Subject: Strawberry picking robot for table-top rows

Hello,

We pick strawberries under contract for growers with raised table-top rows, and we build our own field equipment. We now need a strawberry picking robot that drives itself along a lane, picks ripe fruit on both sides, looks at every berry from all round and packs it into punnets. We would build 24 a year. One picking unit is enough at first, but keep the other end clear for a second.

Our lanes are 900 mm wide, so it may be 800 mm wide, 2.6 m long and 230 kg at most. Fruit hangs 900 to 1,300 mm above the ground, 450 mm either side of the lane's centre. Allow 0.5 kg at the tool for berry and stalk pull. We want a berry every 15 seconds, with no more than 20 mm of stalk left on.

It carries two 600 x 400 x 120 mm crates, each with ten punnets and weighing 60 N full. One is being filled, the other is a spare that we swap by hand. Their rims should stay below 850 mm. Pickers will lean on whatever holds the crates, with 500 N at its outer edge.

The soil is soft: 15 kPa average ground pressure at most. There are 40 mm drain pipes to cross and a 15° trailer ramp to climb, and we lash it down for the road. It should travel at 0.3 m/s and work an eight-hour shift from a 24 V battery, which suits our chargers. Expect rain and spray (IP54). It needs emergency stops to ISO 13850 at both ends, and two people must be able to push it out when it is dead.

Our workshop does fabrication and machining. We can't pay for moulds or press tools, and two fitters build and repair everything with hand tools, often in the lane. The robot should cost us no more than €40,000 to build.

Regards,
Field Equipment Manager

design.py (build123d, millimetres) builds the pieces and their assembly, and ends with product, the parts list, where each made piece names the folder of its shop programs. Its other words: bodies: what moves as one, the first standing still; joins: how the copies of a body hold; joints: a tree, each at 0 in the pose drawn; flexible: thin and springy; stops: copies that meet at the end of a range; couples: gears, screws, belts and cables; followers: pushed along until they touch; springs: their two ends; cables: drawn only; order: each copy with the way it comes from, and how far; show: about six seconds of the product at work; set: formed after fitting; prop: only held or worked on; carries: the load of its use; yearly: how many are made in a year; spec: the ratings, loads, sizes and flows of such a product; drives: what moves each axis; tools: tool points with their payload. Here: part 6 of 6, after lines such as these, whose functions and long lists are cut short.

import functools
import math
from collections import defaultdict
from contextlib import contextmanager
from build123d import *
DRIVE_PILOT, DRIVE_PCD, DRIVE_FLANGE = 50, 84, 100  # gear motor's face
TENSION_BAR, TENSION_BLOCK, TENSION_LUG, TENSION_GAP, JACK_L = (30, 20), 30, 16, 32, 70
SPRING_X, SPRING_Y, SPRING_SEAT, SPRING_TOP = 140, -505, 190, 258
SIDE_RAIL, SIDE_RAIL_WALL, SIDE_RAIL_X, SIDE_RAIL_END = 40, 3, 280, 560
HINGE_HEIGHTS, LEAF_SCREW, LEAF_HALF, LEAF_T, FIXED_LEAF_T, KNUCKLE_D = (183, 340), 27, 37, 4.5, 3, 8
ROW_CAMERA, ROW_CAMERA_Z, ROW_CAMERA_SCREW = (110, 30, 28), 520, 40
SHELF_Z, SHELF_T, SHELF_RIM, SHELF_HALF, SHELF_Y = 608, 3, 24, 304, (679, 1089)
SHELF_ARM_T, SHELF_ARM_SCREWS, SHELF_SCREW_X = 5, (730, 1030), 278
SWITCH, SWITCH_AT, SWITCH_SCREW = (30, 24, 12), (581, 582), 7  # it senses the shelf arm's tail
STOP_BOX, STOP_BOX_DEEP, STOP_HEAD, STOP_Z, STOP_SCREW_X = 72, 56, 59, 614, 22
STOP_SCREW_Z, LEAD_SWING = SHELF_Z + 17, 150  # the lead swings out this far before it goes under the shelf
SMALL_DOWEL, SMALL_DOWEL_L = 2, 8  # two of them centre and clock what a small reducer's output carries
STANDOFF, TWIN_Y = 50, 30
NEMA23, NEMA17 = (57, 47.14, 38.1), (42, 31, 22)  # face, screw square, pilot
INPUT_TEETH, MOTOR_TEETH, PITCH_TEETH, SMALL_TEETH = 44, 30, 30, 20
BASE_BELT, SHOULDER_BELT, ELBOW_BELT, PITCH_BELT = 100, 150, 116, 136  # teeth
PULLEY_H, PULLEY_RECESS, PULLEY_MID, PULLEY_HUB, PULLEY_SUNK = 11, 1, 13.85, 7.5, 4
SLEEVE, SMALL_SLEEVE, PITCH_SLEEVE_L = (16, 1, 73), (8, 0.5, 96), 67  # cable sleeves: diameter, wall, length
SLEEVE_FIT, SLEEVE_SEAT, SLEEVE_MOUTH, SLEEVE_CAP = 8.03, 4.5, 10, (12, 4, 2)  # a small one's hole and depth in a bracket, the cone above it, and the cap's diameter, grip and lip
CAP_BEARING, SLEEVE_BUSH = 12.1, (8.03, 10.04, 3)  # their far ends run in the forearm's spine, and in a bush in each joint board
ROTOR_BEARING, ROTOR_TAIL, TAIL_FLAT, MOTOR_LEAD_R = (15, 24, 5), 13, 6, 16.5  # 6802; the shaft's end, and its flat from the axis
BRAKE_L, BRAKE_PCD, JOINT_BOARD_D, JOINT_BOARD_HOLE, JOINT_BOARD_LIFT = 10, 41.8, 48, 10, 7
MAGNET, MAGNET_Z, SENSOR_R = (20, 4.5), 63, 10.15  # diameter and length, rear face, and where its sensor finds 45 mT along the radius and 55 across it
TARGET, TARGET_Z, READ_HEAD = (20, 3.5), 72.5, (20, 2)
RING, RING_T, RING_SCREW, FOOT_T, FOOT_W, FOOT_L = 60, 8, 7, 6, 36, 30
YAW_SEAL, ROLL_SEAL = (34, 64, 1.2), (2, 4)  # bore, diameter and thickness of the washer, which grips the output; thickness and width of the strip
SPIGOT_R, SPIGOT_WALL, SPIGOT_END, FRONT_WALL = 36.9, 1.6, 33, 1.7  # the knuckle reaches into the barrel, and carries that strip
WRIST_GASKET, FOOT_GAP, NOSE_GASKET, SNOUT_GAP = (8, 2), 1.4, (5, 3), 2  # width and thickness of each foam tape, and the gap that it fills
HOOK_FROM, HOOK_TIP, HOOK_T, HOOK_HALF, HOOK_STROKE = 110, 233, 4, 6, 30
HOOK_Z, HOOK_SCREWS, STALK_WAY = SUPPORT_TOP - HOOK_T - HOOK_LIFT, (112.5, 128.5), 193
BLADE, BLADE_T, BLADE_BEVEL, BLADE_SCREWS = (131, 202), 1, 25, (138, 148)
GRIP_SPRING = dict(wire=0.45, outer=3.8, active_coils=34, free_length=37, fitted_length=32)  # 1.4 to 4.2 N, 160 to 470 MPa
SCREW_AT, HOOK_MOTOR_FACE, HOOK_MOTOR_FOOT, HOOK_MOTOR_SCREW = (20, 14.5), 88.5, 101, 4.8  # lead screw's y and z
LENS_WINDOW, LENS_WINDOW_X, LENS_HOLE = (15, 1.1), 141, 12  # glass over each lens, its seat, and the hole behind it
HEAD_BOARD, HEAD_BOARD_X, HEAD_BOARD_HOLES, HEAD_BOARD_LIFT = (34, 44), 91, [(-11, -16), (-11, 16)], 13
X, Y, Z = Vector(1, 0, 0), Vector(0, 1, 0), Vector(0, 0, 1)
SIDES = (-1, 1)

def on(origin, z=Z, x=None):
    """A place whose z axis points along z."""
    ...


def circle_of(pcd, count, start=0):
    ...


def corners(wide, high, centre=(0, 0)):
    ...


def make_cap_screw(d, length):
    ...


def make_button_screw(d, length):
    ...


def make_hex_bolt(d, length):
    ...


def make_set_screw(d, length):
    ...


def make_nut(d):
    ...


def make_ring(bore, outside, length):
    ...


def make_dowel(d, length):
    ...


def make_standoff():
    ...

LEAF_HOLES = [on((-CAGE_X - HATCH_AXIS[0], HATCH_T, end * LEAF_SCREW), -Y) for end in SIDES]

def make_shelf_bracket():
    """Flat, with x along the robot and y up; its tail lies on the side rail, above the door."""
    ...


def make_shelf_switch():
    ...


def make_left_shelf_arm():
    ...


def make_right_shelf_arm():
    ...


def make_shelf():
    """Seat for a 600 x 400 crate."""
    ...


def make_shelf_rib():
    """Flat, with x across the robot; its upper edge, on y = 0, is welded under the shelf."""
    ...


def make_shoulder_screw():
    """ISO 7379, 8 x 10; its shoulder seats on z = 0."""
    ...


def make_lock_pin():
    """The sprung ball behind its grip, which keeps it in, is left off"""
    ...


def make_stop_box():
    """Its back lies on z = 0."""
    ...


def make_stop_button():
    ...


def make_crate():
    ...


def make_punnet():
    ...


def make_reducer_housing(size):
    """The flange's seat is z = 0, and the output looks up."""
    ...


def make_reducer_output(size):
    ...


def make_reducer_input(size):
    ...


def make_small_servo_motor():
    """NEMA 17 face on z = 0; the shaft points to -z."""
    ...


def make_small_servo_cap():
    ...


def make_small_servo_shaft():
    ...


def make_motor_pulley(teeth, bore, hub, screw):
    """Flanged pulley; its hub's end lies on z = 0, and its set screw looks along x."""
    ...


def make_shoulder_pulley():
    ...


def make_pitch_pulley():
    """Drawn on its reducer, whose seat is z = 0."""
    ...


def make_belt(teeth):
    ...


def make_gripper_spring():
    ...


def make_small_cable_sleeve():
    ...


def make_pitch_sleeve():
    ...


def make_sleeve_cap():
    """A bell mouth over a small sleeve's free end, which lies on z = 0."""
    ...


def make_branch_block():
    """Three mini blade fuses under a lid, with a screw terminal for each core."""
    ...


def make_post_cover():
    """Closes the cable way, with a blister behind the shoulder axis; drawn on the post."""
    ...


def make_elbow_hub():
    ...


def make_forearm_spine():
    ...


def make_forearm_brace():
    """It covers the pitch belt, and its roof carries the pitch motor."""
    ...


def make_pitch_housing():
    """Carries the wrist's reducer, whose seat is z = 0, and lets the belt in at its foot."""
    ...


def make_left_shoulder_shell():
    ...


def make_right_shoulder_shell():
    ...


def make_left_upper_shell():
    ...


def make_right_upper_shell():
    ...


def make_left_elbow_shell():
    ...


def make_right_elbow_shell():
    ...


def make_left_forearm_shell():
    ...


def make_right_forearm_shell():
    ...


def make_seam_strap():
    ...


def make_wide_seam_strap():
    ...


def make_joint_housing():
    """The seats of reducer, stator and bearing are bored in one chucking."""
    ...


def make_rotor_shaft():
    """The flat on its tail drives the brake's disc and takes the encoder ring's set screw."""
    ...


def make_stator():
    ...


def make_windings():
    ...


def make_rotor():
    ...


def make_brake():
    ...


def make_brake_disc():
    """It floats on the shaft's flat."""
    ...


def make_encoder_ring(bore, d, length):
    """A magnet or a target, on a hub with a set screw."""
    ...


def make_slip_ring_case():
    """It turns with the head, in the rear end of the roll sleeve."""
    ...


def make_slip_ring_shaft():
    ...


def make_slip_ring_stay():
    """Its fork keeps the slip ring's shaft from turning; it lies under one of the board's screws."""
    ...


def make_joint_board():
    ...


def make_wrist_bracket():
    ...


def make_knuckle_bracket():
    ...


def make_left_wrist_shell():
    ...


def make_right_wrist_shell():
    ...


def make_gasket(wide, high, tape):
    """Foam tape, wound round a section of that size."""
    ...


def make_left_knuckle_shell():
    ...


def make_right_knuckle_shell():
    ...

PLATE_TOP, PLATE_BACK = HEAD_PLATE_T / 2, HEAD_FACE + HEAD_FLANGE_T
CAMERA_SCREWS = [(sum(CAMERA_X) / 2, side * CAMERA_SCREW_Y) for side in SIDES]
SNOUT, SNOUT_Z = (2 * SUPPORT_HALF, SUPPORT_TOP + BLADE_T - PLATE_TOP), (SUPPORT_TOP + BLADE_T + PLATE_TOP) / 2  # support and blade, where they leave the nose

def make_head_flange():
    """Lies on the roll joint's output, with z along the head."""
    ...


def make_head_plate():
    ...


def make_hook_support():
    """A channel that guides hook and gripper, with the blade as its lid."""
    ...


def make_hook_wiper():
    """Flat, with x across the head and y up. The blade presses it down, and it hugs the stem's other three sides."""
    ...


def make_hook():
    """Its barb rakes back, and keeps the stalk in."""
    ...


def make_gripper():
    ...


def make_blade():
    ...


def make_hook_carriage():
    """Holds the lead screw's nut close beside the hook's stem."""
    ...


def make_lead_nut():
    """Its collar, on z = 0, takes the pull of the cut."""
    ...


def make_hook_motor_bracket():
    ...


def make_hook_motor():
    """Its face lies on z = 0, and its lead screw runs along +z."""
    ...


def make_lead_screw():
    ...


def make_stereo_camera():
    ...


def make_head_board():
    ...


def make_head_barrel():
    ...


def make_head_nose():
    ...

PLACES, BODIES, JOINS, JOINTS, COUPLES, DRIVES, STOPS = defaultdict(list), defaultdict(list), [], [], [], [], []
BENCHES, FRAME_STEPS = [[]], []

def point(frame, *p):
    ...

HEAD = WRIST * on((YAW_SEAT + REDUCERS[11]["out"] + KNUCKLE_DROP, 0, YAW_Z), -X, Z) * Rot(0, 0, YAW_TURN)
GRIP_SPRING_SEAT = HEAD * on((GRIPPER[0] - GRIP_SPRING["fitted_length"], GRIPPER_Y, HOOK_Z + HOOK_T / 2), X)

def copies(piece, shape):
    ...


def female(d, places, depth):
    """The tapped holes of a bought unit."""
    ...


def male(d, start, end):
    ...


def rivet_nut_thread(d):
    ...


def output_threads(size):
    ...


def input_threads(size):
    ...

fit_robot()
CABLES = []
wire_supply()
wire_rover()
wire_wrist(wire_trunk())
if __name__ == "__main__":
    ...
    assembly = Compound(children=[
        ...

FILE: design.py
        *copies("Shoulder pulley", make_shoulder_pulley()),  # Shoulder pulley
        *copies("Standoff", make_standoff()),  # Standoff
        *copies("Shoulder belt", make_belt(SHOULDER_BELT)),  # Shoulder belt
        *copies("Elbow hub", make_elbow_hub()),  # Elbow hub
        *copies("Branch fuse block", make_branch_block()),  # Branch fuse block
        *copies("Left shoulder shell", make_left_shoulder_shell()),  # Left shoulder shell
        *copies("Wide seam strap", make_wide_seam_strap()),  # Wide seam strap
        *copies("Seam strap", make_seam_strap()),  # Seam strap

        *copies("Right shoulder shell", make_right_shoulder_shell()),  # Right shoulder shell
        *copies("Post cover", make_post_cover()),  # Post cover
        *copies("Forearm spine", make_forearm_spine()),  # Forearm spine
        *copies("Forearm brace", make_forearm_brace()),  # Forearm brace
        *copies("Elbow belt", make_belt(ELBOW_BELT)),  # Elbow belt
        *copies("Pitch housing", make_pitch_housing()),  # Pitch housing
        *copies("Reducer 11 housing", make_reducer_housing(11)),  # Reducer 11 housing
        *copies("Reducer 11 output", make_reducer_output(11)),  # Reducer 11 output
        *copies("Reducer 11 input", make_reducer_input(11)),  # Reducer 11 input
        *copies("Small dowel", make_dowel(SMALL_DOWEL, SMALL_DOWEL_L)),  # Small dowel
        *copies("Pitch pulley", make_pitch_pulley()),  # Pitch pulley
        *copies("Small servo motor", make_small_servo_motor()),  # Small servo motor
        *copies("Small servo cap", make_small_servo_cap()),  # Small servo cap
        *copies("Small servo shaft", make_small_servo_shaft()),  # Small servo shaft
        *copies("Small motor pulley", make_motor_pulley(SMALL_TEETH, 5, 14, 3)),  # Small motor pulley
        *copies("Pitch belt", make_belt(PITCH_BELT)),  # Pitch belt
        *copies("Left upper shell", make_left_upper_shell()),  # Left upper shell
        *copies("Right upper shell", make_right_upper_shell()),  # Right upper shell
        *copies("Left elbow shell", make_left_elbow_shell()),  # Left elbow shell
        *copies("Left forearm shell", make_left_forearm_shell()),  # Left forearm shell
        *copies("Right elbow shell", make_right_elbow_shell()),  # Right elbow shell
        *copies("Right forearm shell", make_right_forearm_shell()),  # Right forearm shell
        *copies("Wrist bracket", make_wrist_bracket()),  # Wrist bracket
        *copies("Pitch sleeve", make_pitch_sleeve()),  # Pitch sleeve
        *copies("Sleeve cap", make_sleeve_cap()),  # Sleeve cap
        *copies("Joint housing", make_joint_housing()),  # Joint housing
        *copies("Stator", make_stator()),  # Stator
        *copies("Windings", make_windings()),  # Windings
        *copies("Rotor shaft", make_rotor_shaft()),  # Rotor shaft
        *copies("Rotor", make_rotor()),  # Rotor
        *copies("Rotor bearing inner ring", make_ring(ROTOR_BEARING[0], 18, ROTOR_BEARING[2])),  # Rotor bearing inner ring
        *copies("Rotor bearing outer ring", make_ring(18.2, *ROTOR_BEARING[1:])),  # Rotor bearing outer ring
        *copies("Knuckle bracket", make_knuckle_bracket()),  # Knuckle bracket
        *copies("Small cable sleeve", make_small_cable_sleeve()),  # Small cable sleeve
        *copies("Brake", make_brake()),  # Brake
        *copies("Brake disc", make_brake_disc()),  # Brake disc
        *copies("Output encoder ring", make_encoder_ring(SLEEVE_FIT, *TARGET)),  # Output encoder ring
        *copies("Output encoder head", make_ring(SLEEVE_BUSH[1] + 0.1, *READ_HEAD)),  # Output encoder head
        *copies("Sleeve bush", make_ring(*SLEEVE_BUSH)),  # Sleeve bush
        *copies("Motor encoder ring", make_encoder_ring(ROTOR_TAIL, *MAGNET)),  # Motor encoder ring
        *copies("Joint board spacer", make_ring(2.2, 4, JOINT_BOARD_LIFT)),  # Joint board spacer
        *copies("Joint board", make_joint_board()),  # Joint board
        *copies("Slip ring case", make_slip_ring_case()),  # Slip ring case
        *copies("Slip ring shaft", make_slip_ring_shaft()),  # Slip ring shaft
        *copies("Slip ring stay", make_slip_ring_stay()),  # Slip ring stay
        *copies("Head flange", make_head_flange()),  # Head flange
        *copies("Head plate", make_head_plate()),  # Head plate
        *copies("Hook support", make_hook_support()),  # Hook support
        *copies("Hook wiper", make_hook_wiper()),  # Hook wiper
        *copies("Stereo camera", make_stereo_camera()),  # Stereo camera
        *copies("Head board spacer", make_ring(2.7, 5, HEAD_BOARD_LIFT)),  # Head board spacer
        *copies("Head board", make_head_board()),  # Head board
        *copies("Hook", make_hook()),  # Hook
        *copies("Gripper", make_gripper()),  # Gripper
        *copies("Gripper spring", make_gripper_spring()),  # Gripper spring
        *copies("Blade", make_blade()),  # Blade
        *copies("Hook motor bracket", make_hook_motor_bracket()),  # Hook motor bracket
        *copies("Hook motor", make_hook_motor()),  # Hook motor
        *copies("Lead screw", make_lead_screw()),  # Lead screw
        *copies("Lead nut", make_lead_nut()),  # Lead nut
        *copies("Hook carriage", make_hook_carriage()),  # Hook carriage
        *copies("Head barrel", make_head_barrel()),  # Head barrel
        *copies("Head nose", make_head_nose()),  # Head nose
        *copies("Nose gasket", make_gasket(*SNOUT, NOSE_GASKET)),  # Nose gasket
        *copies("Lens window", make_dowel(*LENS_WINDOW)),  # Lens window
        *copies("Right knuckle shell", make_right_knuckle_shell()),  # Right knuckle shell
        *copies("Left knuckle shell", make_left_knuckle_shell()),  # Left knuckle shell
        *copies("Yaw seal", make_ring(*YAW_SEAL)),  # Yaw seal
        *copies("Roll seal", make_ring(2 * SPIGOT_R, 2 * (SPIGOT_R + ROLL_SEAL[0]), ROLL_SEAL[1])),  # Roll seal
        *copies("Right wrist shell", make_right_wrist_shell()),  # Right wrist shell
        *copies("Left wrist shell", make_left_wrist_shell()),  # Left wrist shell
        *copies("Wrist gasket", make_gasket(FOOT_L, FOOT_W, WRIST_GASKET)),  # Wrist gasket
        *copies("Shelf bracket", make_shelf_bracket()),  # Shelf bracket
        *copies("Shelf switch", make_shelf_switch()),  # Shelf switch
        *copies("Shelf", make_shelf()),  # Shelf
        *copies("Shelf rib", make_shelf_rib()),  # Shelf rib
        *copies("Left shelf arm", make_left_shelf_arm()),  # Left shelf arm
        *copies("Right shelf arm", make_right_shelf_arm()),  # Right shelf arm
        *copies("Stop box", make_stop_box()),  # Stop box
        *copies("Stop button", make_stop_button()),  # Stop button
        *copies("Shoulder screw", make_shoulder_screw()),  # Shoulder screw
        *copies("Nut M6", make_nut(6)),  # Nut M6
        *copies("Lock pin", make_lock_pin()),  # Lock pin
        *copies("Crate", make_crate()),  # Crate
        *copies("Punnet", make_punnet()),  # Punnet
        *copies("Button screw M2.5x6", make_button_screw(2.5, 6)),  # Button screw M2.5x6
        *copies("Button screw M2.5x8", make_button_screw(2.5, 8)),  # Button screw M2.5x8
        *copies("Button screw M3x6", make_button_screw(3, 6)),  # Button screw M3x6
        *copies("Button screw M3x8", make_button_screw(3, 8)),  # Button screw M3x8
        *copies("Button screw M3x10", make_button_screw(3, 10)),  # Button screw M3x10
        *copies("Button screw M3x12", make_button_screw(3, 12)),  # Button screw M3x12
        *copies("Button screw M3x16", make_button_screw(3, 16)),  # Button screw M3x16
        *copies("Button screw M3x20", make_button_screw(3, 20)),  # Button screw M3x20
        *copies("Button screw M4x6", make_button_screw(4, 6)),  # Button screw M4x6
        *copies("Button screw M4x8", make_button_screw(4, 8)),  # Button screw M4x8
        *copies("Button screw M4x12", make_button_screw(4, 12)),  # Button screw M4x12
        *copies("Button screw M4x16", make_button_screw(4, 16)),  # Button screw M4x16
        *copies("Button screw M5x10", make_button_screw(5, 10)),  # Button screw M5x10
        *copies("Button screw M6x20", make_button_screw(6, 20)),  # Button screw M6x20
        *copies("Button screw M6x30", make_button_screw(6, 30)),  # Button screw M6x30
        *copies("Button screw M8x20", make_button_screw(8, 20)),  # Button screw M8x20
        *copies("Cap screw M1.6x4", make_cap_screw(1.6, 4)),  # Cap screw M1.6x4
        *copies("Cap screw M2x8", make_cap_screw(2, 8)),  # Cap screw M2x8
        *copies("Cap screw M2x25", make_cap_screw(2, 25)),  # Cap screw M2x25
        *copies("Cap screw M2.5x10", make_cap_screw(2.5, 10)),  # Cap screw M2.5x10
        *copies("Cap screw M2.5x12", make_cap_screw(2.5, 12)),  # Cap screw M2.5x12
        *copies("Cap screw M2.5x20", make_cap_screw(2.5, 20)),  # Cap screw M2.5x20
        *copies("Cap screw M3x6", make_cap_screw(3, 6)),  # Cap screw M3x6
        *copies("Cap screw M3x8", make_cap_screw(3, 8)),  # Cap screw M3x8
        *copies("Cap screw M3x10", make_cap_screw(3, 10)),  # Cap screw M3x10
        *copies("Cap screw M3x12", make_cap_screw(3, 12)),  # Cap screw M3x12
        *copies("Cap screw M3x14", make_cap_screw(3, 14)),  # Cap screw M3x14
        *copies("Cap screw M3x16", make_cap_screw(3, 16)),  # Cap screw M3x16
        *copies("Cap screw M3x20", make_cap_screw(3, 20)),  # Cap screw M3x20
        *copies("Cap screw M3x30", make_cap_screw(3, 30)),  # Cap screw M3x30
        *copies("Cap screw M4x10", make_cap_screw(4, 10)),  # Cap screw M4x10
        *copies("Cap screw M4x12", make_cap_screw(4, 12)),  # Cap screw M4x12
        *copies("Cap screw M4x14", make_cap_screw(4, 14)),  # Cap screw M4x14
        *copies("Cap screw M4x16", make_cap_screw(4, 16)),  # Cap screw M4x16
        *copies("Cap screw M4x25", make_cap_screw(4, 25)),  # Cap screw M4x25
        *copies("Cap screw M4x30", make_cap_screw(4, 30)),  # Cap screw M4x30
        *copies("Cap screw M4x35", make_cap_screw(4, 35)),  # Cap screw M4x35
        *copies("Cap screw M5x6", make_cap_screw(5, 6)),  # Cap screw M5x6
        *copies("Cap screw M6x6", make_cap_screw(6, 6)),  # Cap screw M6x6
        *copies("Cap screw M6x10", make_cap_screw(6, 10)),  # Cap screw M6x10
        *copies("Cap screw M6x14", make_cap_screw(6, 14)),  # Cap screw M6x14
        *copies("Cap screw M6x16", make_cap_screw(6, 16)),  # Cap screw M6x16
        *copies("Cap screw M6x20", make_cap_screw(6, 20)),  # Cap screw M6x20
        *copies("Cap screw M6x120", make_cap_screw(6, 120)),  # Cap screw M6x120
        *copies("Cap screw M8x16", make_cap_screw(8, 16)),  # Cap screw M8x16
        *copies("Cap screw M8x20", make_cap_screw(8, 20)),  # Cap screw M8x20
        *copies("Cap screw M8x30", make_cap_screw(8, 30)),  # Cap screw M8x30
        *copies("Cap screw M8x100", make_cap_screw(8, 100)),  # Cap screw M8x100
        *copies("Cap screw M10x20", make_cap_screw(10, 20)),  # Cap screw M10x20
        *copies("Hex bolt M8x25", make_hex_bolt(8, 25)),  # Hex bolt M8x25
        *copies("Hex bolt M8x70", make_hex_bolt(8, JACK_L)),  # Hex bolt M8x70
        *copies("Hex bolt M10x40", make_hex_bolt(10, 40)),  # Hex bolt M10x40
        *copies("Set screw M2x3", make_set_screw(2, 3)),  # Set screw M2x3
        *copies("Set screw M3x4", make_set_screw(3, 4)),  # Set screw M3x4
        *copies("Set screw M4x6", make_set_screw(4, 6)),  # Set screw M4x6
        *copies("Set screw M6x10", make_set_screw(6, 10)),  # Set screw M6x10
    ])

def pose(seconds, *angles, **more):
    return {"move": {**dict(zip(("base", "shoulder", "elbow", "pitch", "yaw", "head roll"), angles)), **more}, "seconds": seconds}


product = {
    "name": "Strawberry picking robot",
    "yearly": 24,
    "pieces": {
        "Cross tube": {"folder": "cross_tube", "material": "mild steel S235", "finish": "black paint"},
        "Left chassis rail": {"folder": "left_chassis_rail", "material": "mild steel S235", "finish": "#d9d8d2 paint"},
        "Right chassis rail": {"folder": "right_chassis_rail", "material": "mild steel S235", "finish": "#d9d8d2 paint"},
        "Track plate": {"folder": "track_plate", "material": "mild steel S235", "finish": "black paint"},
        "Tension lug": {"folder": "tension_lug", "material": "mild steel S235", "finish": "black paint", "threads": female(8, [on((TENSION_LUG / 2, 0, TENSION_BAR[1] / 2), X)], TENSION_LUG)},
        "Road wheel": {"folder": "road_wheel", "material": "aluminium 6061-T6", "finish": "#262626 aluminium"},
        "Wheel bearing outer ring": {"bought": "BEARING 6004"},
        "Wheel bearing inner ring": {"bought": "BEARING 6004"},
        "Axle": {"folder": "axle", "material": "free-cutting steel 11SMnPb30", "finish": "zinc steel"},
        "Axle sleeve": {"folder": "axle_sleeve", "material": "free-cutting steel 11SMnPb30", "finish": "zinc steel"},
        "Bearing spacer": {"folder": "bearing_spacer", "material": "free-cutting steel 11SMnPb30", "finish": "zinc steel"},
        "Idler": {"folder": "idler", "material": "aluminium 6061-T6", "finish": "#262626 aluminium"},
        "Tension block": {"folder": "tension_block", "material": "mild steel S235", "finish": "zinc steel"},
        "Nut M8": {"bought": "ISO4032 M8"},
        "Sprocket hub": {"folder": "sprocket_hub", "material": "mild steel S235", "finish": "black paint"},
        "Sprocket": {"folder": "sprocket", "material": "mild steel S235", "finish": "black paint"},
        "Track motor": {"bought": "worm gear motor 24 V 500 W, 50 to 1, with brake, encoder and freewheel lever", "material": "aluminium", "finish": "dark grey paint", "grams": 6400, "threads": female(6, [Pos(*p) for p in circle_of(DRIVE_PCD, 4)], 8)},
        "Track motor shaft": {"bought": "worm gear motor 24 V 500 W, 50 to 1, with brake, encoder and freewheel lever", "material": "steel", "finish": "bright steel", "grams": 800},
        "Freewheel lever": {"bought": "worm gear motor 24 V 500 W, 50 to 1, with brake, encoder and freewheel lever", "material": "steel", "finish": "zinc steel", "grams": 60},
        "Bearing cap": {"folder": "bearing_cap", "material": "aluminium 6061-T6", "finish": "aluminium"},
        "Drive bearing outer ring": {"bought": "self-aligning ball bearing 2205-2RS, 25 x 52 x 18", "material": "bearing steel", "finish": "bright steel", "grams": 110},
        "Drive bearing inner ring": {"bought": "self-aligning ball bearing 2205-2RS, 25 x 52 x 18", "material": "bearing steel", "finish": "bright steel", "grams": 50},
        "Track": {"bought": "rubber track 180 x 60 x 33, an endless corded belt", "material": "rubber", "finish": "#232323 rubber", "grams": 11500, "flexible": True},
        "Keel": {"folder": "keel", "material": "mild steel S235", "finish": "#d9d8d2 paint"},
        "Keel tie": {"folder": "keel_tie", "material": "mild steel S235", "finish": "#d9d8d2 paint"},
        "Upright": {"folder": "upright", "material": "mild steel S235", "finish": "#d9d8d2 paint"},
        "Sill": {"folder": "sill", "material": "mild steel S235", "finish": "#d9d8d2 paint"},
        "Door post": {"folder": "door_post", "material": "mild steel S235", "finish": "#d9d8d2 paint"},
        "Spring lug": {"folder": "spring_lug", "material": "mild steel S235", "finish": "#d9d8d2 paint"},
        "Cross beam": {"folder": "cross_beam", "material": "mild steel S235", "finish": "#d9d8d2 paint"},
        "Left nose post": {"folder": "left_nose_post", "material": "mild steel S235", "finish": "#d9d8d2 paint"},
        "Nose tie": {"folder": "nose_tie", "material": "mild steel S235", "finish": "#d9d8d2 paint"},
        "Right nose post": {"folder": "right_nose_post", "material": "mild steel S235", "finish": "#d9d8d2 paint"},
        "Side rail": {"folder": "side_rail", "material": "mild steel S235", "finish": "#d9d8d2 paint"},
        "Bearer": {"folder": "bearer", "material": "mild steel S235", "finish": "#d9d8d2 paint"},
        "Pivot bush": {"folder": "pivot_bush", "material": "acetal (POM)", "finish": "black plastic"},
        "Pivot shaft": {"folder": "pivot_shaft", "material": "free-cutting steel 11SMnPb30", "finish": "zinc steel"},
        "Bulkhead": {"folder": "bulkhead", "material": "aluminium 5052-H32", "finish": "aluminium"},
        "Motor grommet": {"bought": "rubber grommet 10 x 16 x 2", "material": "rubber", "finish": "black rubber", "grams": 1.2, "flexible": True},
        "Lead grommet": {"bought": "rubber grommet 5 x 10 x 2", "material": "rubber", "finish": "black rubber", "grams": 0.6, "flexible": True},
        "Rail grommet": {"bought": "rubber grommet 3 x 10 x 3", "material": "rubber", "finish": "black rubber", "grams": 0.7, "flexible": True},
        "Spring guide": {"folder": "spring_guide", "material": "free-cutting steel 11SMnPb30", "finish": "blackened steel"},
        "Body spring": {"folder": "body_spring", "material": "spring steel", "finish": "#d9741c paint"},
        "Spring post": {"folder": "spring_post", "material": "free-cutting steel 11SMnPb30", "finish": "blackened steel"},
        "Large washer": {"bought": "large washer ISO 7093 M8", "material": "steel", "finish": "zinc steel", "grams": 6},
        "Battery tray": {"folder": "battery_tray", "material": "mild steel S235", "finish": "#d9d8d2 paint"},
        "Clinch nut M5": {"bought": "CLINCH M5"},
        "Frame rivet nut M4": {"bought": "blind rivet nut M4, small countersunk head, sheet 1.5-3, steel", "material": "steel", "finish": "zinc steel", "grams": 1.1, "set": True, "threads": rivet_nut_thread(4)},
        "Battery clamp": {"folder": "battery_clamp", "material": "mild steel S235", "finish": "#d9d8d2 paint"},
        "Foam pad": {"bought": "self-adhesive foam pad 100 x 20 x 6, EPDM", "material": "foam", "finish": "black rubber", "grams": 2},
        "Battery": {"bought": "lithium iron phosphate battery 25.6 V 100 Ah, IP65, with protection board, thermistor and shrouded 175 A plug", "material": "ABS", "finish": "dark grey plastic", "grams": 21000},
        "Battery fuse box": {"bought": "covered holder for two bolt-down fuses on one stud, 58 V, 150 A and 30 A", "material": "PA6", "finish": "black plastic", "grams": 150},
        "Left bay panel": {"folder": "left_bay_panel", "material": "aluminium 5052-H32", "finish": "aluminium"},
        "Clinch nut M4": {"bought": "CLINCH M4"},
        "Filter fan": {"bought": "filter fan 80 mm with louvre, 12 V 2 W, IP54", "material": "PBT", "finish": "black plastic", "grams": 110},
        "Bay grommet": {"bought": "rubber grommet 15 x 20 x 3", "material": "rubber", "finish": "black rubber", "grams": 2, "flexible": True},
        "Computer": {"bought": "fanless vision computer 12 V 60 W", "material": "aluminium", "finish": "black paint", "grams": 2600},
        "DC converter": {"bought": "DC converter 24 V to 12 V 120 W", "material": "aluminium", "finish": "aluminium", "grams": 420},
        "Clinch nut M3": {"bought": "CLINCH M3"},
        "Board spacer": {"bought": "spacer sleeve 3.2 x 6 x 10", "material": "aluminium", "finish": "aluminium", "grams": 0.5},
        "Interface board": {"folder": "interface_board", "material": "FR4", "finish": "green"},
        "Right bay panel": {"folder": "right_bay_panel", "material": "aluminium 5052-H32", "finish": "aluminium"},
        "Front floor seal": {"bought": "push-on edge seal clip with lip, EPDM, for 3 mm sheet, 372 long", "material": "rubber", "finish": "black rubber", "grams": 50, "flexible": True},
        "Rear floor seal": {"bought": "push-on edge seal clip with lip, EPDM, for 3 mm sheet, 358 long", "material": "rubber", "finish": "black rubber", "grams": 48, "flexible": True},
        "Contactor": {"bought": "two-pole safety contactor 24 V 150 A, with mirror contact and two-channel relay with reset and feedback inputs", "material": "PA6", "finish": "grey plastic", "grams": 850},
        "Track contactor": {"bought": "safety contactor 24 V 150 A, with mirror contact and precharge relay, 2.2 ohm 50 W", "material": "PA6", "finish": "grey plastic", "grams": 480},
        "Arm contactor": {"bought": "safety contactor 24 V 150 A, with mirror contact and precharge relay, 2.2 ohm 50 W", "material": "PA6", "finish": "grey plastic", "grams": 480},
        "Track controller": {"bought": "two-channel motor controller 24 V 2 x 60 A, with brake outputs", "material": "aluminium", "finish": "aluminium", "grams": 900},
        "Fuse block": {"bought": "covered fuse block with two supply bars, a return bar and a through terminal, 125 A, 50 A, 40 A, 2 x 10 A and 3 A", "material": "PA6", "finish": "black plastic", "grams": 420},
        "Charge relay": {"bought": "charge relay 24 V 40 A, with 30 A fuse and pilot input", "material": "PA6", "finish": "black plastic", "grams": 140},
        "Socket panel": {"folder": "socket_panel", "material": "aluminium 5052-H32", "finish": "#d9d8d2 paint"},
        "Charging socket": {"bought": "charging socket 32 A with pilot contact and spring lid, IP54", "material": "PA6", "finish": "black plastic", "grams": 330},
        "Isolator": {"bought": "battery isolator switch 200 A", "material": "PA6", "finish": "black plastic", "grams": 190},
        "Isolator knob": {"bought": "battery isolator switch 200 A", "material": "PA6", "finish": "#7a1614 plastic", "grams": 15},
        "Rear panel": {"folder": "rear_panel", "material": "aluminium 5052-H32", "finish": "#d9d8d2 paint"},
        "Row camera": {"bought": "outdoor depth camera, USB, 5 V 3 W, IP65, with base gasket", "material": "aluminium", "finish": "black paint", "grams": 150, "threads": female(4, [on((side * ROW_CAMERA_SCREW, 0, 0), -Z) for side in SIDES], 9)},
        "Cable gland": {"bought": "GLAND M12"},
        "Gland nut": {"bought": "ISO4035 M12x1.5"},
        "Hatch": {"folder": "hatch", "material": "aluminium 5052-H32", "finish": "#d9d8d2 paint"},
        "Fixed leaf": {"bought": "stainless hinge 74 long, with one leaf cranked and one tapped M4", "material": "stainless steel", "finish": "stainless steel", "grams": 58},
        "Hatch leaf": {"bought": "stainless hinge 74 long, with one leaf cranked and one tapped M4", "material": "stainless steel", "finish": "stainless steel", "grams": 78, "threads": female(4, LEAF_HOLES, LEAF_T)},
        "Latch case": {"bought": "spring latch with 6 mm plunger, 7 mm stroke", "material": "aluminium", "finish": "aluminium", "grams": 15},
        "Latch pin": {"bought": "spring latch with 6 mm plunger, 7 mm stroke", "material": "stainless steel", "finish": "stainless steel", "grams": 11},
        "Front panel": {"folder": "front_panel", "material": "aluminium 5052-H32", "finish": "#d9d8d2 paint"},
        "Front door": {"folder": "front_door", "material": "aluminium 5052-H32", "finish": "#d9d8d2 paint"},
        "Rear door": {"folder": "rear_door", "material": "aluminium 5052-H32", "finish": "#d9d8d2 paint"},
        "Door tape": {"bought": "self-adhesive foam tape 8 x 5, EPDM", "material": "foam", "finish": "black rubber", "grams": 5},
        "Door buffer": {"bought": "self-adhesive rubber buffer 26 x 6", "material": "rubber", "finish": "black rubber", "grams": 3.5},
        "Door pad": {"bought": "self-adhesive rubber buffer 20 x 8 x 3", "material": "rubber", "finish": "black rubber", "grams": 0.6},
        "Lashing eye": {"bought": "forged oval pad eye 84 x 24 for two M8, lashing capacity 5 kN", "material": "stainless steel", "finish": "stainless steel", "grams": 120},
        "Reset button": {"bought": "push button with long M12 barrel, 1 NO, IP67", "material": "PA6", "finish": "black plastic", "grams": 14, "threads": male(12, 0, -SIDE_RAIL - 10)},
        "Release button": {"bought": "guarded push button with long M12 barrel, 24 V 3 A, 1 NO, IP67", "material": "PA6", "finish": "grey plastic", "grams": 12, "threads": male(12, 0, -SIDE_RAIL - 10)},
        "Transport switch": {"bought": "key switch with long M12 barrel, 24 V 2 A, 2 NO and 2 NC, IP65", "material": "brass", "finish": "nickel", "grams": 30, "threads": male(12, 0, -SIDE_RAIL - 10)},
        "Deck": {"folder": "deck", "material": "aluminium 5052-H32", "finish": "#d9d8d2 paint"},
        "Trunk grommet": {"bought": "sealing grommet for a 30 mm hole, sheet 2, pierced for five cables, IP65", "material": "rubber", "finish": "black rubber", "grams": 5, "flexible": True},
        "Chamber grommet": {"bought": "sealing grommet for a 30 mm hole, sheet 2, pierced for five cables, IP65", "material": "rubber", "finish": "black rubber", "grams": 5, "flexible": True},
        "Small grommet": {"bought": "rubber grommet 3 x 12 x 2", "material": "rubber", "finish": "black rubber", "grams": 0.9, "flexible": True},
        "Foot seal": {"bought": "ORING 34x2"},
        "Radio": {"bought": "outdoor radio and satellite receiver 12 V 8 W, IP65", "material": "ABS", "finish": "black plastic", "grams": 700},
        "Lock nut M4": {"bought": "ISO10511 M4"},
        "Aerial": {"bought": "satellite aerial on a short mast", "material": "ASA", "finish": "white plastic", "grams": 180},
        "Stub aerial": {"bought": "stub radio aerial with sealed M12 foot, IP67", "material": "ASA", "finish": "black plastic", "grams": 25, "threads": male(12, 0, -10)},
        "Vent hood": {"bought": "deck vent hood 90 x 118 with kerb and base gasket, IP54", "material": "ASA", "finish": "black plastic", "grams": 60},
        "Chamber drum": {"folder": "chamber_drum", "material": "PETG", "finish": "white plastic"},
        "Rail rivet nut M4": {"bought": "blind rivet nut M4, small countersunk head, sheet 1.5-3, steel", "material": "steel", "finish": "zinc steel", "grams": 1.1, "set": True, "threads": rivet_nut_thread(4)},
        "Cross rail": {"folder": "cross_rail", "material": "aluminium 5052-H32", "finish": "aluminium"},
        "Pedestal cheek": {"folder": "pedestal_cheek", "material": "aluminium 5052-H32", "finish": "aluminium"},
        "Rail rivet nut M6": {"bought": "blind rivet nut M6, small countersunk head, sheet 1.5-3, steel", "material": "steel", "finish": "zinc steel", "grams": 3.4, "set": True, "threads": rivet_nut_thread(6)},
        "Rail rivet nut M8": {"bought": "blind rivet nut M8, small countersunk head, sheet 1.5-3, steel", "material": "steel", "finish": "zinc steel", "grams": 5.5, "set": True, "threads": rivet_nut_thread(8)},
        "Chamber base": {"folder": "chamber_base", "material": "acetal (POM)", "finish": "white plastic"},
        "Chamber camera": {"bought": "USB camera module 5 V 1 W, with wide lens", "material": "ABS", "finish": "black plastic", "grams": 30},
        "Tapping screw": {"bought": "TAPPING 2.9x9.5"},
        "Chamber lid": {"folder": "chamber_lid", "material": "aluminium 5052-H32", "finish": "#d9d8d2 paint"},
        "Ring lamp": {"bought": "LED ring lamp 12 V 6 W", "material": "aluminium", "finish": "white plastic", "grams": 70},
        "Chamber collar": {"folder": "chamber_collar", "material": "PA12", "finish": "black plastic"},
        "Base plate": {"folder": "base_plate", "material": "aluminium 6061-T6", "finish": "aluminium"},
        "Cable bush": {"bought": "rubber cable bush 22 x 28 x 6", "material": "rubber", "finish": "black rubber", "grams": 2.5, "flexible": True},
        "Base pillar": {"folder": "base_pillar", "material": "aluminium 6061-T6", "finish": "aluminium"},
        "Servo motor": {"bought": "servo motor NEMA 23, 24 V 110 W, with brake and its release input, absolute encoder and CAN drive with bus in and out", "material": "aluminium", "finish": "#8a8a88 steel", "grams": 445},
        "Servo cap": {"bought": "servo motor NEMA 23, 24 V 110 W, with brake and its release input, absolute encoder and CAN drive with bus in and out", "material": "PA6", "finish": "#262626 plastic", "grams": 170},
        "Servo shaft": {"bought": "servo motor NEMA 23, 24 V 110 W, with brake and its release input, absolute encoder and CAN drive with bus in and out", "material": "steel", "finish": "bright steel", "grams": 24},
        "Motor pulley": {"bought": "timing pulley HTD 3M, 30 teeth, 9 mm belt, bore 8", "material": "aluminium", "finish": "aluminium", "grams": 24, "threads": female(4, [on((10, 0, PULLEY_HUB / 2), X)], 6)},
        "Seat plate": {"folder": "seat_plate", "material": "aluminium 6061-T6", "finish": "aluminium"},
        "Reducer 17 housing": {"bought": "strain wave reducer with sealed cross roller bearing and gap-sealed input, hollow unit 17, 80 to 1, 22 N m, bore 19", "material": "alloy steel", "finish": "grey steel", "grams": 680},
        "Reducer 17 output": {"bought": "strain wave reducer with sealed cross roller bearing and gap-sealed input, hollow unit 17, 80 to 1, 22 N m, bore 19", "material": "bearing steel", "finish": "bright steel", "grams": 200, "threads": output_threads(17)},
        "Reducer 17 input": {"bought": "strain wave reducer with sealed cross roller bearing and gap-sealed input, hollow unit 17, 80 to 1, 22 N m, bore 19", "material": "alloy steel", "finish": "bright steel", "grams": 120, "threads": input_threads(17)},
        "Input pulley": {"folder": "input_pulley", "material": "aluminium 6061-T6", "finish": "aluminium"},
        "Base belt": {"bought": "timing belt round-tooth 3 mm, 9 wide, endless, 300 long, 100 teeth", "material": "rubber", "finish": "black rubber", "grams": 5.9, "flexible": True},
        "Front cowl": {"folder": "front_cowl", "material": "PA12", "finish": "#f4f2f0 paint"},
        "Rear cowl": {"folder": "rear_cowl", "material": "PA12", "finish": "#f4f2f0 paint"},
        "Turntable bar": {"folder": "turntable_bar", "material": "aluminium 6061-T6", "finish": "#d4d2cc paint"},
        "Dowel": {"bought": "ISO2338 3x10"},
        "Post": {"folder": "post", "material": "aluminium 6061-T6", "finish": "#d4d2cc paint"},
        "Cable sleeve": {"folder": "cable_sleeve", "material": "aluminium 6061-T6", "finish": "aluminium"},
        "Cable guide": {"folder": "cable_guide", "material": "PA12", "finish": "white plastic"},
        "Shoulder guide spacer": {"bought": "spacer sleeve 3.2 x 6 x 18", "material": "aluminium", "finish": "aluminium", "grams": 1},
        "Elbow guide spacer": {"bought": "spacer sleeve 3.2 x 6 x 10", "material": "aluminium", "finish": "aluminium", "grams": 0.5},
        "Shoulder cable tie": {"bought": "cable tie 100 x 2.5", "material": "PA6", "finish": "black plastic", "grams": 0.2, "flexible": True},
        "Elbow cable tie": {"bought": "cable tie 100 x 2.5", "material": "PA6", "finish": "black plastic", "grams": 0.2, "flexible": True},
        "Fan top": {"folder": "fan_top", "material": "stainless steel 304", "finish": "#8f8d7c steel"},
        "Fan plate": {"folder": "fan_plate", "material": "stainless steel 304", "finish": "#8f8d7c steel"},
        "Rim plate": {"folder": "rim_plate", "material": "stainless steel 304", "finish": "#8f8d7c steel"},
        "Washer M6": {"bought": "ISO7089 M6"},
        "Lock nut M6": {"bought": "ISO7040 M6"},
        "Fan cap": {"folder": "fan_cap", "material": "stainless steel 304", "finish": "#8f8d7c steel"},
        "Upper spine": {"folder": "upper_spine", "material": "aluminium 6061-T6", "finish": "aluminium"},
        "Upper brace": {"folder": "upper_brace", "material": "aluminium 6061-T6", "finish": "aluminium"},
        "Reducer 20 housing": {"bought": "strain wave reducer with sealed cross roller bearing and gap-sealed input, hollow unit 20, 80 to 1, 34 N m, bore 21", "material": "alloy steel", "finish": "grey steel", "grams": 938},
        "Reducer 20 output": {"bought": "strain wave reducer with sealed cross roller bearing and gap-sealed input, hollow unit 20, 80 to 1, 34 N m, bore 21", "material": "bearing steel", "finish": "bright steel", "grams": 276, "threads": output_threads(20)},
        "Reducer 20 input": {"bought": "strain wave reducer with sealed cross roller bearing and gap-sealed input, hollow unit 20, 80 to 1, 34 N m, bore 21", "material": "alloy steel", "finish": "bright steel", "grams": 120, "threads": input_threads(20)},
        "Shoulder pulley": {"folder": "shoulder_pulley", "material": "aluminium 6061-T6", "finish": "aluminium"},
        "Standoff": {"bought": "hexagon standoff M4 x 50", "material": "steel", "finish": "zinc steel", "grams": 14, "threads": female(4, [on((0, 0, STANDOFF)), on((0, 0, 0), -Z)], 12)},
        "Shoulder belt": {"bought": "timing belt round-tooth 3 mm, 9 wide, endless, 450 long, 150 teeth", "material": "rubber", "finish": "black rubber", "grams": 8.8, "flexible": True},
        "Elbow hub": {"folder": "elbow_hub", "material": "aluminium 6061-T6", "finish": "aluminium"},
        "Branch fuse block": {"bought": "fuse block 44 x 44 x 20 for three mini blade fuses, 32 V 50 A, with return bar and through terminals for CAN and brake release", "material": "PA6", "finish": "black plastic", "grams": 48},
        "Left shoulder shell": {"folder": "left_shoulder_shell", "material": "PA12", "finish": "#f4f2f0 paint"},
        "Wide seam strap": {"folder": "wide_seam_strap", "material": "aluminium 6061-T6", "finish": "aluminium"},
        "Seam strap": {"folder": "seam_strap", "material": "aluminium 6061-T6", "finish": "aluminium"},
        "Right shoulder shell": {"folder": "right_shoulder_shell", "material": "PA12", "finish": "#f4f2f0 paint"},
        "Post cover": {"folder": "post_cover", "material": "PA12", "finish": "#f4f2f0 paint"},
        "Forearm spine": {"folder": "forearm_spine", "material": "aluminium 6061-T6", "finish": "aluminium"},
        "Forearm brace": {"folder": "forearm_brace", "material": "aluminium 6061-T6", "finish": "aluminium"},
        "Elbow belt": {"bought": "timing belt round-tooth 3 mm, 9 wide, endless, 348 long, 116 teeth", "material": "rubber", "finish": "black rubber", "grams": 6.8, "flexible": True},
        "Pitch housing": {"folder": "pitch_housing", "material": "aluminium 6061-T6", "finish": "aluminium"},
        "Reducer 11 housing": {"bought": "strain wave reducer with sealed cross roller bearing and gap-sealed input, hollow unit 11, 100 to 1, 5 N m, bore 10", "material": "alloy steel", "finish": "grey steel", "grams": 230},
        "Reducer 11 output": {"bought": "strain wave reducer with sealed cross roller bearing and gap-sealed input, hollow unit 11, 100 to 1, 5 N m, bore 10", "material": "bearing steel", "finish": "bright steel", "grams": 70, "threads": output_threads(11)},
        "Reducer 11 input": {"bought": "strain wave reducer with sealed cross roller bearing and gap-sealed input, hollow unit 11, 100 to 1, 5 N m, bore 10", "material": "alloy steel", "finish": "bright steel", "grams": 30},
        "Small dowel": {"bought": "ISO2338 2x8"},
        "Pitch pulley": {"folder": "pitch_pulley", "material": "aluminium 6061-T6", "finish": "aluminium"},
        "Small servo motor": {"bought": "servo motor NEMA 17, 24 V 40 W, with brake and its release input, absolute encoder and CAN drive with bus in and out", "material": "aluminium", "finish": "#6f6f6d steel", "grams": 240, "threads": female(3, [on((*p, 0), -Z) for p in corners(NEMA17[1], NEMA17[1])], 8)},
        "Small servo cap": {"bought": "servo motor NEMA 17, 24 V 40 W, with brake and its release input, absolute encoder and CAN drive with bus in and out", "material": "PA6", "finish": "#262626 plastic", "grams": 60},
        "Small servo shaft": {"bought": "servo motor NEMA 17, 24 V 40 W, with brake and its release input, absolute encoder and CAN drive with bus in and out", "material": "steel", "finish": "bright steel", "grams": 9},
        "Small motor pulley": {"bought": "timing pulley HTD 3M, 20 teeth, 9 mm belt, bore 5", "material": "aluminium", "finish": "aluminium", "grams": 11, "threads": female(3, [on((7, 0, PULLEY_HUB / 2), X)], 4.5)},
        "Pitch belt": {"bought": "timing belt round-tooth 3 mm, 9 wide, endless, 408 long, 136 teeth", "material": "rubber", "finish": "black rubber", "grams": 8.0, "flexible": True},
        "Left upper shell": {"folder": "left_upper_shell", "material": "PA12", "finish": "#f4f2f0 paint"},
        "Right upper shell": {"folder": "right_upper_shell", "material": "PA12", "finish": "#f4f2f0 paint"},
        "Left elbow shell": {"folder": "left_elbow_shell", "material": "PA12", "finish": "#f4f2f0 paint"},
        "Left forearm shell": {"folder": "left_forearm_shell", "material": "PA12", "finish": "#f4f2f0 paint"},
        "Right elbow shell": {"folder": "right_elbow_shell", "material": "PA12", "finish": "#f4f2f0 paint"},
        "Right forearm shell": {"folder": "right_forearm_shell", "material": "PA12", "finish": "#f4f2f0 paint"},
        "Wrist bracket": {"folder": "wrist_bracket", "material": "aluminium 6061-T6", "finish": "aluminium"},
        "Pitch sleeve": {"folder": "pitch_sleeve", "material": "stainless steel 304", "finish": "stainless steel"},
        "Sleeve cap": {"folder": "sleeve_cap", "material": "acetal (POM)", "finish": "white plastic"},
        "Joint housing": {"folder": "joint_housing", "material": "aluminium 6061-T6", "finish": "aluminium"},
        "Stator": {"bought": "frameless servo motor 40 x 8, bore 17, 24 V, 0.1 N m, flying leads", "material": "laminated silicon steel", "finish": "steel", "grams": 29.5},
        "Windings": {"bought": "frameless servo motor 40 x 8, bore 17, 24 V, 0.1 N m, flying leads", "material": "copper, potted", "finish": "copper", "grams": 30},
        "Rotor shaft": {"folder": "rotor_shaft", "material": "free-cutting steel 11SMnPb30", "finish": "bright steel"},
        "Rotor": {"bought": "frameless servo motor 40 x 8, bore 17, 24 V, 0.1 N m, flying leads", "material": "steel ring with neodymium magnets", "finish": "nickel", "grams": 22.4},
        "Rotor bearing inner ring": {"bought": "BEARING 6802"},
        "Rotor bearing outer ring": {"bought": "BEARING 6802"},
        "Knuckle bracket": {"folder": "knuckle_bracket", "material": "aluminium 6061-T6", "finish": "aluminium"},
        "Small cable sleeve": {"folder": "small_cable_sleeve", "material": "stainless steel 304", "finish": "stainless steel"},
        "Brake": {"bought": "spring-applied brake 0.15 N m, 24 V 3 W, bore 13 with flat, 46 x 10", "material": "steel", "finish": "zinc steel", "grams": 75},
        "Brake disc": {"bought": "spring-applied brake 0.15 N m, 24 V 3 W, bore 13 with flat, 46 x 10", "material": "steel", "finish": "black steel", "grams": 9},
        "Output encoder ring": {"bought": "inductive absolute kit encoder 20 mm, bore 8, 3.3 V, 12 bits as a pulse width: solder-on head and target ring", "material": "aluminium, with a printed copper target", "finish": "aluminium", "grams": 2.5, "threads": female(2, [on((TARGET[0] / 2, 0, TARGET[1] / 2), X)], (TARGET[0] - SMALL_SLEEVE[0]) / 2)},
        "Output encoder head": {"bought": "inductive absolute kit encoder 20 mm, bore 8, 3.3 V, 12 bits as a pulse width: solder-on head and target ring", "material": "FR4", "finish": "black", "grams": 1.5},
        "Sleeve bush": {"bought": "dry-running plastic plain bush 8 x 10 x 3", "material": "PA6", "finish": "grey plastic", "grams": 0.12},
        "Motor encoder ring": {"bought": "encoder ring magnet on a hub, 20 x 13 x 4.5, diametric, N35SH, 1.2 T", "material": "brass, with a sintered neodymium magnet", "finish": "nickel", "grams": 7, "threads": female(2, [on((MAGNET[0] / 2, 0, MAGNET[1] / 2), X)], (MAGNET[0] - ROTOR_TAIL) / 2)},
        "Joint board spacer": {"bought": "spacer sleeve 2.2 x 4 x 7", "material": "aluminium", "finish": "aluminium", "grams": 0.15},
        "Joint board": {"folder": "joint_board", "material": "FR4", "finish": "green"},
        "Slip ring case": {"bought": "capsule slip ring 6.9 x 20, twelve gold ways of 1 A, two of them screened for USB", "material": "PBT", "finish": "black plastic", "grams": 2},
        "Slip ring shaft": {"bought": "capsule slip ring 6.9 x 20, twelve gold ways of 1 A, two of them screened for USB", "material": "brass", "finish": "brass", "grams": 1},
        "Slip ring stay": {"folder": "slip_ring_stay", "material": "PA12", "finish": "white plastic"},
        "Head flange": {"folder": "head_flange", "material": "aluminium 6061-T6", "finish": "aluminium"},
        "Head plate": {"folder": "head_plate", "material": "aluminium 6061-T6", "finish": "aluminium"},
        "Hook support": {"folder": "hook_support", "material": "acetal (POM)", "finish": "white plastic"},
        "Hook wiper": {"folder": "hook_wiper", "material": "silicone", "finish": "white rubber"},
        "Stereo camera": {"bought": "stereo camera module, USB, 5 V 2 W", "material": "aluminium", "finish": "black paint", "grams": 45, "threads": female(3, [Pos(*p, -PLATE_TOP) for p in CAMERA_SCREWS], 6)},
        "Head board spacer": {"bought": "spacer sleeve 2.7 x 5 x 13", "material": "aluminium", "finish": "aluminium", "grams": 0.5},
        "Head board": {"folder": "head_board", "material": "FR4", "finish": "green"},
        "Hook": {"folder": "hook", "material": "stainless steel 304", "finish": "stainless steel"},
        "Gripper": {"folder": "gripper", "material": "acetal (POM)", "finish": "white plastic"},
        "Gripper spring": {"folder": "gripper_spring", "material": "stainless steel 304", "finish": "stainless steel"},
        "Blade": {"folder": "blade", "material": "stainless steel 420", "finish": "stainless steel"},
        "Hook motor bracket": {"folder": "hook_motor_bracket", "material": "stainless steel 304", "finish": "stainless steel"},
        "Hook motor": {"bought": "micro gear motor 13 mm, 24 V 3 W, with encoder, thrust ball bearings for 100 N, lead screw Tr 4 x 1 and dry-running nut", "material": "steel", "finish": "nickel", "grams": 20, "threads": female(1.6, [Pos(side * HOOK_MOTOR_SCREW, 0) for side in SIDES], 3.5)},
        "Lead screw": {"bought": "micro gear motor 13 mm, 24 V 3 W, with encoder, thrust ball bearings for 100 N, lead screw Tr 4 x 1 and dry-running nut", "material": "stainless steel", "finish": "stainless steel", "grams": 4},
        "Lead nut": {"bought": "micro gear motor 13 mm, 24 V 3 W, with encoder, thrust ball bearings for 100 N, lead screw Tr 4 x 1 and dry-running nut", "material": "PEEK", "finish": "#b9a888 plastic", "grams": 0.4},
        "Hook carriage": {"folder": "hook_carriage", "material": "aluminium 6061-T6", "finish": "aluminium"},
        "Head barrel": {"folder": "head_barrel", "material": "PA12", "finish": "#f4f2f0 paint"},
        "Head nose": {"folder": "head_nose", "material": "PA12", "finish": "#f4f2f0 paint"},
        "Nose gasket": {"bought": "self-adhesive closed-cell foam tape 5 x 3, silicone", "material": "foam", "finish": "white rubber", "grams": 0.3},
        "Lens window": {"bought": "glass window 15 x 1.1, anti-reflection coated", "material": "glass", "finish": "clear", "grams": 0.5},
        "Right knuckle shell": {"folder": "right_knuckle_shell", "material": "PA12", "finish": "#f4f2f0 paint"},
        "Left knuckle shell": {"folder": "left_knuckle_shell", "material": "PA12", "finish": "#f4f2f0 paint"},

        "Yaw seal": {"bought": "felt washer 34 x 64 x 1.2, with food-grade grease", "material": "felt", "finish": "white felt", "grams": 0.9},
        "Roll seal": {"bought": "self-adhesive felt strip 4 x 2, with food-grade grease", "material": "felt", "finish": "white felt", "grams": 0.6},
        "Right wrist shell": {"folder": "right_wrist_shell", "material": "PA12", "finish": "#f4f2f0 paint"},
        "Left wrist shell": {"folder": "left_wrist_shell", "material": "PA12", "finish": "#f4f2f0 paint"},
        "Wrist gasket": {"bought": "self-adhesive closed-cell foam tape 8 x 2, silicone", "material": "foam", "finish": "white rubber", "grams": 0.6},
        "Shelf bracket": {"folder": "shelf_bracket", "material": "structural steel S355", "finish": "zinc steel"},
        "Shelf switch": {"bought": "inductive safety switch 30 x 24 x 12, 24 V, two channels, range 4 mm, IP67", "material": "PBT", "finish": "black plastic", "grams": 22, "threads": female(4, [on((end * SWITCH_SCREW, 0, 0), -Z) for end in SIDES], 8)},
        "Shelf": {"folder": "shelf", "material": "aluminium 5052-H32", "finish": "aluminium"},
        "Shelf rib": {"folder": "shelf_rib", "material": "aluminium 5052-H32", "finish": "aluminium"},
        "Left shelf arm": {"folder": "left_shelf_arm", "material": "mild steel S235", "finish": "zinc steel"},
        "Right shelf arm": {"folder": "right_shelf_arm", "material": "mild steel S235", "finish": "zinc steel"},
        "Stop box": {"bought": "emergency stop station 72 x 70, 60 mm head, 2 NC", "material": "PC", "finish": "#f2b705 plastic", "grams": 170, "threads": female(4, [on((side * STOP_SCREW_X, STOP_SCREW_Z - STOP_Z, 0), -Z) for side in SIDES], 9)},
        "Stop button": {"bought": "emergency stop station 72 x 70, 60 mm head, 2 NC", "material": "PA6", "finish": "#e03428 plastic", "grams": 35},
        "Shoulder screw": {"bought": "shoulder screw 8 x 10, M6, ISO 7379, 12.9", "material": "alloy steel 12.9", "finish": "blackened steel", "grams": 11, "threads": male(6, -2.6, -11)},
        "Nut M6": {"bought": "ISO4032 M6"},
        "Lock pin": {"bought": "detent pin 8 x 12 with knob", "material": "steel", "finish": "black plastic", "grams": 18},
        "Crate": {"bought": "stacking crate 600 x 400 x 120, lattice sides", "material": "PP", "finish": "#e23a36 plastic", "grams": 1300, "prop": True},
        "Punnet": {"bought": "punnet 400 g", "material": "PET", "finish": "clear", "grams": 12, "prop": True},
        "Button screw M2.5x6": {"bought": "ISO7380 M2.5x6"},
        "Button screw M2.5x8": {"bought": "ISO7380 M2.5x8"},
        "Button screw M3x6": {"bought": "ISO7380 M3x6"},
        "Button screw M3x8": {"bought": "ISO7380 M3x8"},
        "Button screw M3x10": {"bought": "ISO7380 M3x10"},
        "Button screw M3x12": {"bought": "ISO7380 M3x12"},
        "Button screw M3x16": {"bought": "ISO7380 M3x16"},
        "Button screw M3x20": {"bought": "ISO7380 M3x20"},
        "Button screw M4x6": {"bought": "ISO7380 M4x6"},
        "Button screw M4x8": {"bought": "ISO7380 M4x8"},
        "Button screw M4x12": {"bought": "ISO7380 M4x12"},
        "Button screw M4x16": {"bought": "ISO7380 M4x16"},
        "Button screw M5x10": {"bought": "ISO7380 M5x10"},
        "Button screw M6x20": {"bought": "ISO7380 M6x20"},
        "Button screw M6x30": {"bought": "ISO7380 M6x30"},
        "Button screw M8x20": {"bought": "ISO7380 M8x20"},
        "Cap screw M1.6x4": {"bought": "ISO4762 M1.6x4"},
        "Cap screw M2x8": {"bought": "ISO4762 M2x8"},
        "Cap screw M2x25": {"bought": "ISO4762 M2x25"},
        "Cap screw M2.5x10": {"bought": "ISO4762 M2.5x10"},
        "Cap screw M2.5x12": {"bought": "ISO4762 M2.5x12"},
        "Cap screw M2.5x20": {"bought": "ISO4762 M2.5x20"},
        "Cap screw M3x6": {"bought": "ISO4762 M3x6"},
        "Cap screw M3x8": {"bought": "ISO4762 M3x8"},
        "Cap screw M3x10": {"bought": "ISO4762 M3x10"},
        "Cap screw M3x12": {"bought": "ISO4762 M3x12"},
        "Cap screw M3x14": {"bought": "ISO4762 M3x14"},
        "Cap screw M3x16": {"bought": "ISO4762 M3x16"},
        "Cap screw M3x20": {"bought": "ISO4762 M3x20"},
        "Cap screw M3x30": {"bought": "ISO4762 M3x30"},
        "Cap screw M4x10": {"bought": "ISO4762 M4x10"},
        "Cap screw M4x12": {"bought": "ISO4762 M4x12"},
        "Cap screw M4x14": {"bought": "ISO4762 M4x14"},
        "Cap screw M4x16": {"bought": "ISO4762 M4x16"},
        "Cap screw M4x25": {"bought": "ISO4762 M4x25"},
        "Cap screw M4x30": {"bought": "ISO4762 M4x30"},
        "Cap screw M4x35": {"bought": "ISO4762 M4x35"},
        "Cap screw M5x6": {"bought": "ISO4762 M5x6"},
        "Cap screw M6x6": {"bought": "ISO4762 M6x6"},
        "Cap screw M6x10": {"bought": "ISO4762 M6x10"},
        "Cap screw M6x14": {"bought": "ISO4762 M6x14"},
        "Cap screw M6x16": {"bought": "ISO4762 M6x16"},
        "Cap screw M6x20": {"bought": "ISO4762 M6x20"},
        "Cap screw M6x120": {"bought": "ISO4762 M6x120"},
        "Cap screw M8x16": {"bought": "ISO4762 M8x16"},
        "Cap screw M8x20": {"bought": "ISO4762 M8x20"},
        "Cap screw M8x30": {"bought": "ISO4762 M8x30"},
        "Cap screw M8x100": {"bought": "ISO4762 M8x100"},
        "Cap screw M10x20": {"bought": "ISO4762 M10x20"},
        "Hex bolt M8x25": {"bought": "ISO4017 M8x25"},
        "Hex bolt M8x70": {"bought": "ISO4017 M8x70"},
        "Hex bolt M10x40": {"bought": "ISO4017 M10x40"},
        "Set screw M2x3": {"bought": "ISO4026 M2x3"},
        "Set screw M3x4": {"bought": "ISO4026 M3x4"},
        "Set screw M4x6": {"bought": "ISO4026 M4x6"},
        "Set screw M6x10": {"bought": "ISO4026 M6x10"},
    },
    "bodies": BODIES,
    "joins": JOINS,
    "joints": JOINTS,
    "stops": STOPS,
    "couples": COUPLES,
    "drives": DRIVES,
    "followers": [{"joint": "gripper", "between": ["Gripper-1", "Hook-1"], "toward": 1}],
    "springs": [{"copy": "Gripper spring-1", "from": ["head", point(GRIP_SPRING_SEAT, 0, 0, 0)], "to": ["gripper", point(GRIP_SPRING_SEAT, 0, 0, GRIP_SPRING["fitted_length"])]},
                *({"copy": f"Body spring-{k}", "from": ["chassis", [side * SPRING_X, SPRING_Y, SPRING_SEAT]], "to": ["body", [side * SPRING_X, SPRING_Y, SPRING_TOP]]} for k, side in enumerate(SIDES, 1))],
    "tools": [{"on": "Hook support-1", "at": point(HEAD, BLADE[1], 0, HOOK_Z), "payload_kg": 0.5}],
    "carries": [{"on": [f"Shelf-{k}"], "newtons": 60} for k in (1, 2)],
    # Rails: 24 V from the battery's plug to its fuse box (150 A, 130 mm from the plug), and through the isolator to the fuse block, on single 25 mm2 cores, red out and black back;
    #   12 V, 10 A from the DC converter (10 A fuse).
    # The contactor (150 A) has a pole for the tracks (125 A fuse) and one for the arm (50 A fuse, 10 mm2). In series with them, the track contactor feeds the track controller
    #   and the arm contactor the fuse block's second bar. The relay reads all three mirror contacts, and refuses a reset if one has welded.
    # On a reset the contactor closes without current; the other two charge the drives through 2.2 ohms (12 A), and close once less than 2 V is left (100 A).
    # Both stop buttons, both shelf switches and the charging socket's pilot lie in the relay's two channels: all three contactors drop, and every brake falls in, until a reset button is pressed.
    # Transport switch: its key bridges the shelf switches in both channels, breaks the arm contactor's coil and holds the tracks to 0.1 m/s. The stop buttons still work.
    # Release button: 3 A from the first bar, ahead of the contactors, to the brakes of all six joints (1.25 A in all), by a core of the base motor's lead,
    #   the bus cable, the other motors' leads and the wrist cable. The drives stay dead, and the arm is moved by hand.
    # Charging: socket (32 A), 30 A fuse and charge relay, on 4 mm2, to a second 30 A fuse in the battery's fuse box. The socket is dead until its pilot finds a plug.
    # Track motors with their brakes and encoders: track controller, 2 x 60 A, on a 10 mm hybrid cable each.
    # Base, shoulder and elbow: the drive under each motor's cap (6 A, 12 A peak); pitch likewise (2.5 A, 5 A peak). Each has brake output and encoder,
    #   a 4 mm lead for 24 V (1 mm2), and a fuse of its own: base 10 A on the second bar, the others in their links, where their leads also take up the bus.
    # CAN: computer, interface board (120 ohms), base motor, upper arm's block, forearm's block, joint boards, head board (120 ohms); the track controller hangs on the interface board.
    # Trunk: 40 A on the second bar, two 4 mm2 cores, for 25 A with all drives at their rating and 48 A at their peaks, which last under a second.
    #   Upper arm's block: 10 A for each shoulder motor, and 25 A for two 2.5 mm2 cores through the elbow (13 A, 24 A peak).
    #   Forearm's block: elbow 10 A, pitch 5 A, and 7.5 A for the 3.2 mm wrist cable (0.75 mm2; 4 A, 7.3 A peak).
    # Yaw and roll: a joint board each (three phases, limited to 3 A through two shunts; brake output, which the release core feeds too, through a diode; an angle sensor for the motor and one for the output).
    # Hook motor: head board (3.6 A bridge, limited to 1 A), through a 2 A fuse on the roll board and the slip ring.
    # Stereo camera (through the slip ring), row camera and five chamber cameras: USB from the computer.
    #   The robot works with the row camera ahead. It backs at 0.1 m/s, and only with the head's stereo camera turned to look down the lane over the near crate.
    # 12 V: computer, radio and interface board, which switches both fans and the ring lamp, reads the contactor and joins CAN to the computer.
    #   Its plugs: two-way JST XH for supply, fans and lamp, three-way XH for CAN, and two-way JST PH (0.2 mm2 cores) for the contactor's dry contact.
    "cables": CABLES,
    "order": BENCHES[0],
    "show": [pose(1.2, **{"left track": -240, "right track": -240}),  # along the row, with the row camera ahead
             pose(1.2, -17, 21, -50, 23, -163, 30),  # the hook goes round a stalk
             pose(1.1, hook=-HOOK_STROKE),  # grips and cuts it
             pose(1.1, -123, 55, -51, -93, -13, 89),
             pose(0.6, -123, 78, -71, -96, -13, 89),  # the hook dips through the keyhole, and the berry hangs among the cameras
             pose(0.4, -123, 55, -51, -93, -13, 89),
             pose(0.9, -40, 20, -24, 20, -135, 0),
             pose(0.8, 32, 52, -24, -9, -123, -8),  # over a punnet
             pose(1.1, hook=0),  # and is let go
             pose(1, 0, 0, 0, 0, 0, 0)],
    "spec": {"grams": 190000, "volts": 24,
             "loads": [{"on": "Shelf-2", "newtons": 500, "way": [0, 0, -1], "at": [0, SHELF_ARM_SCREWS[1], SHELF_Z + SHELF_T]}]},  # a picker leans on a shelf
}
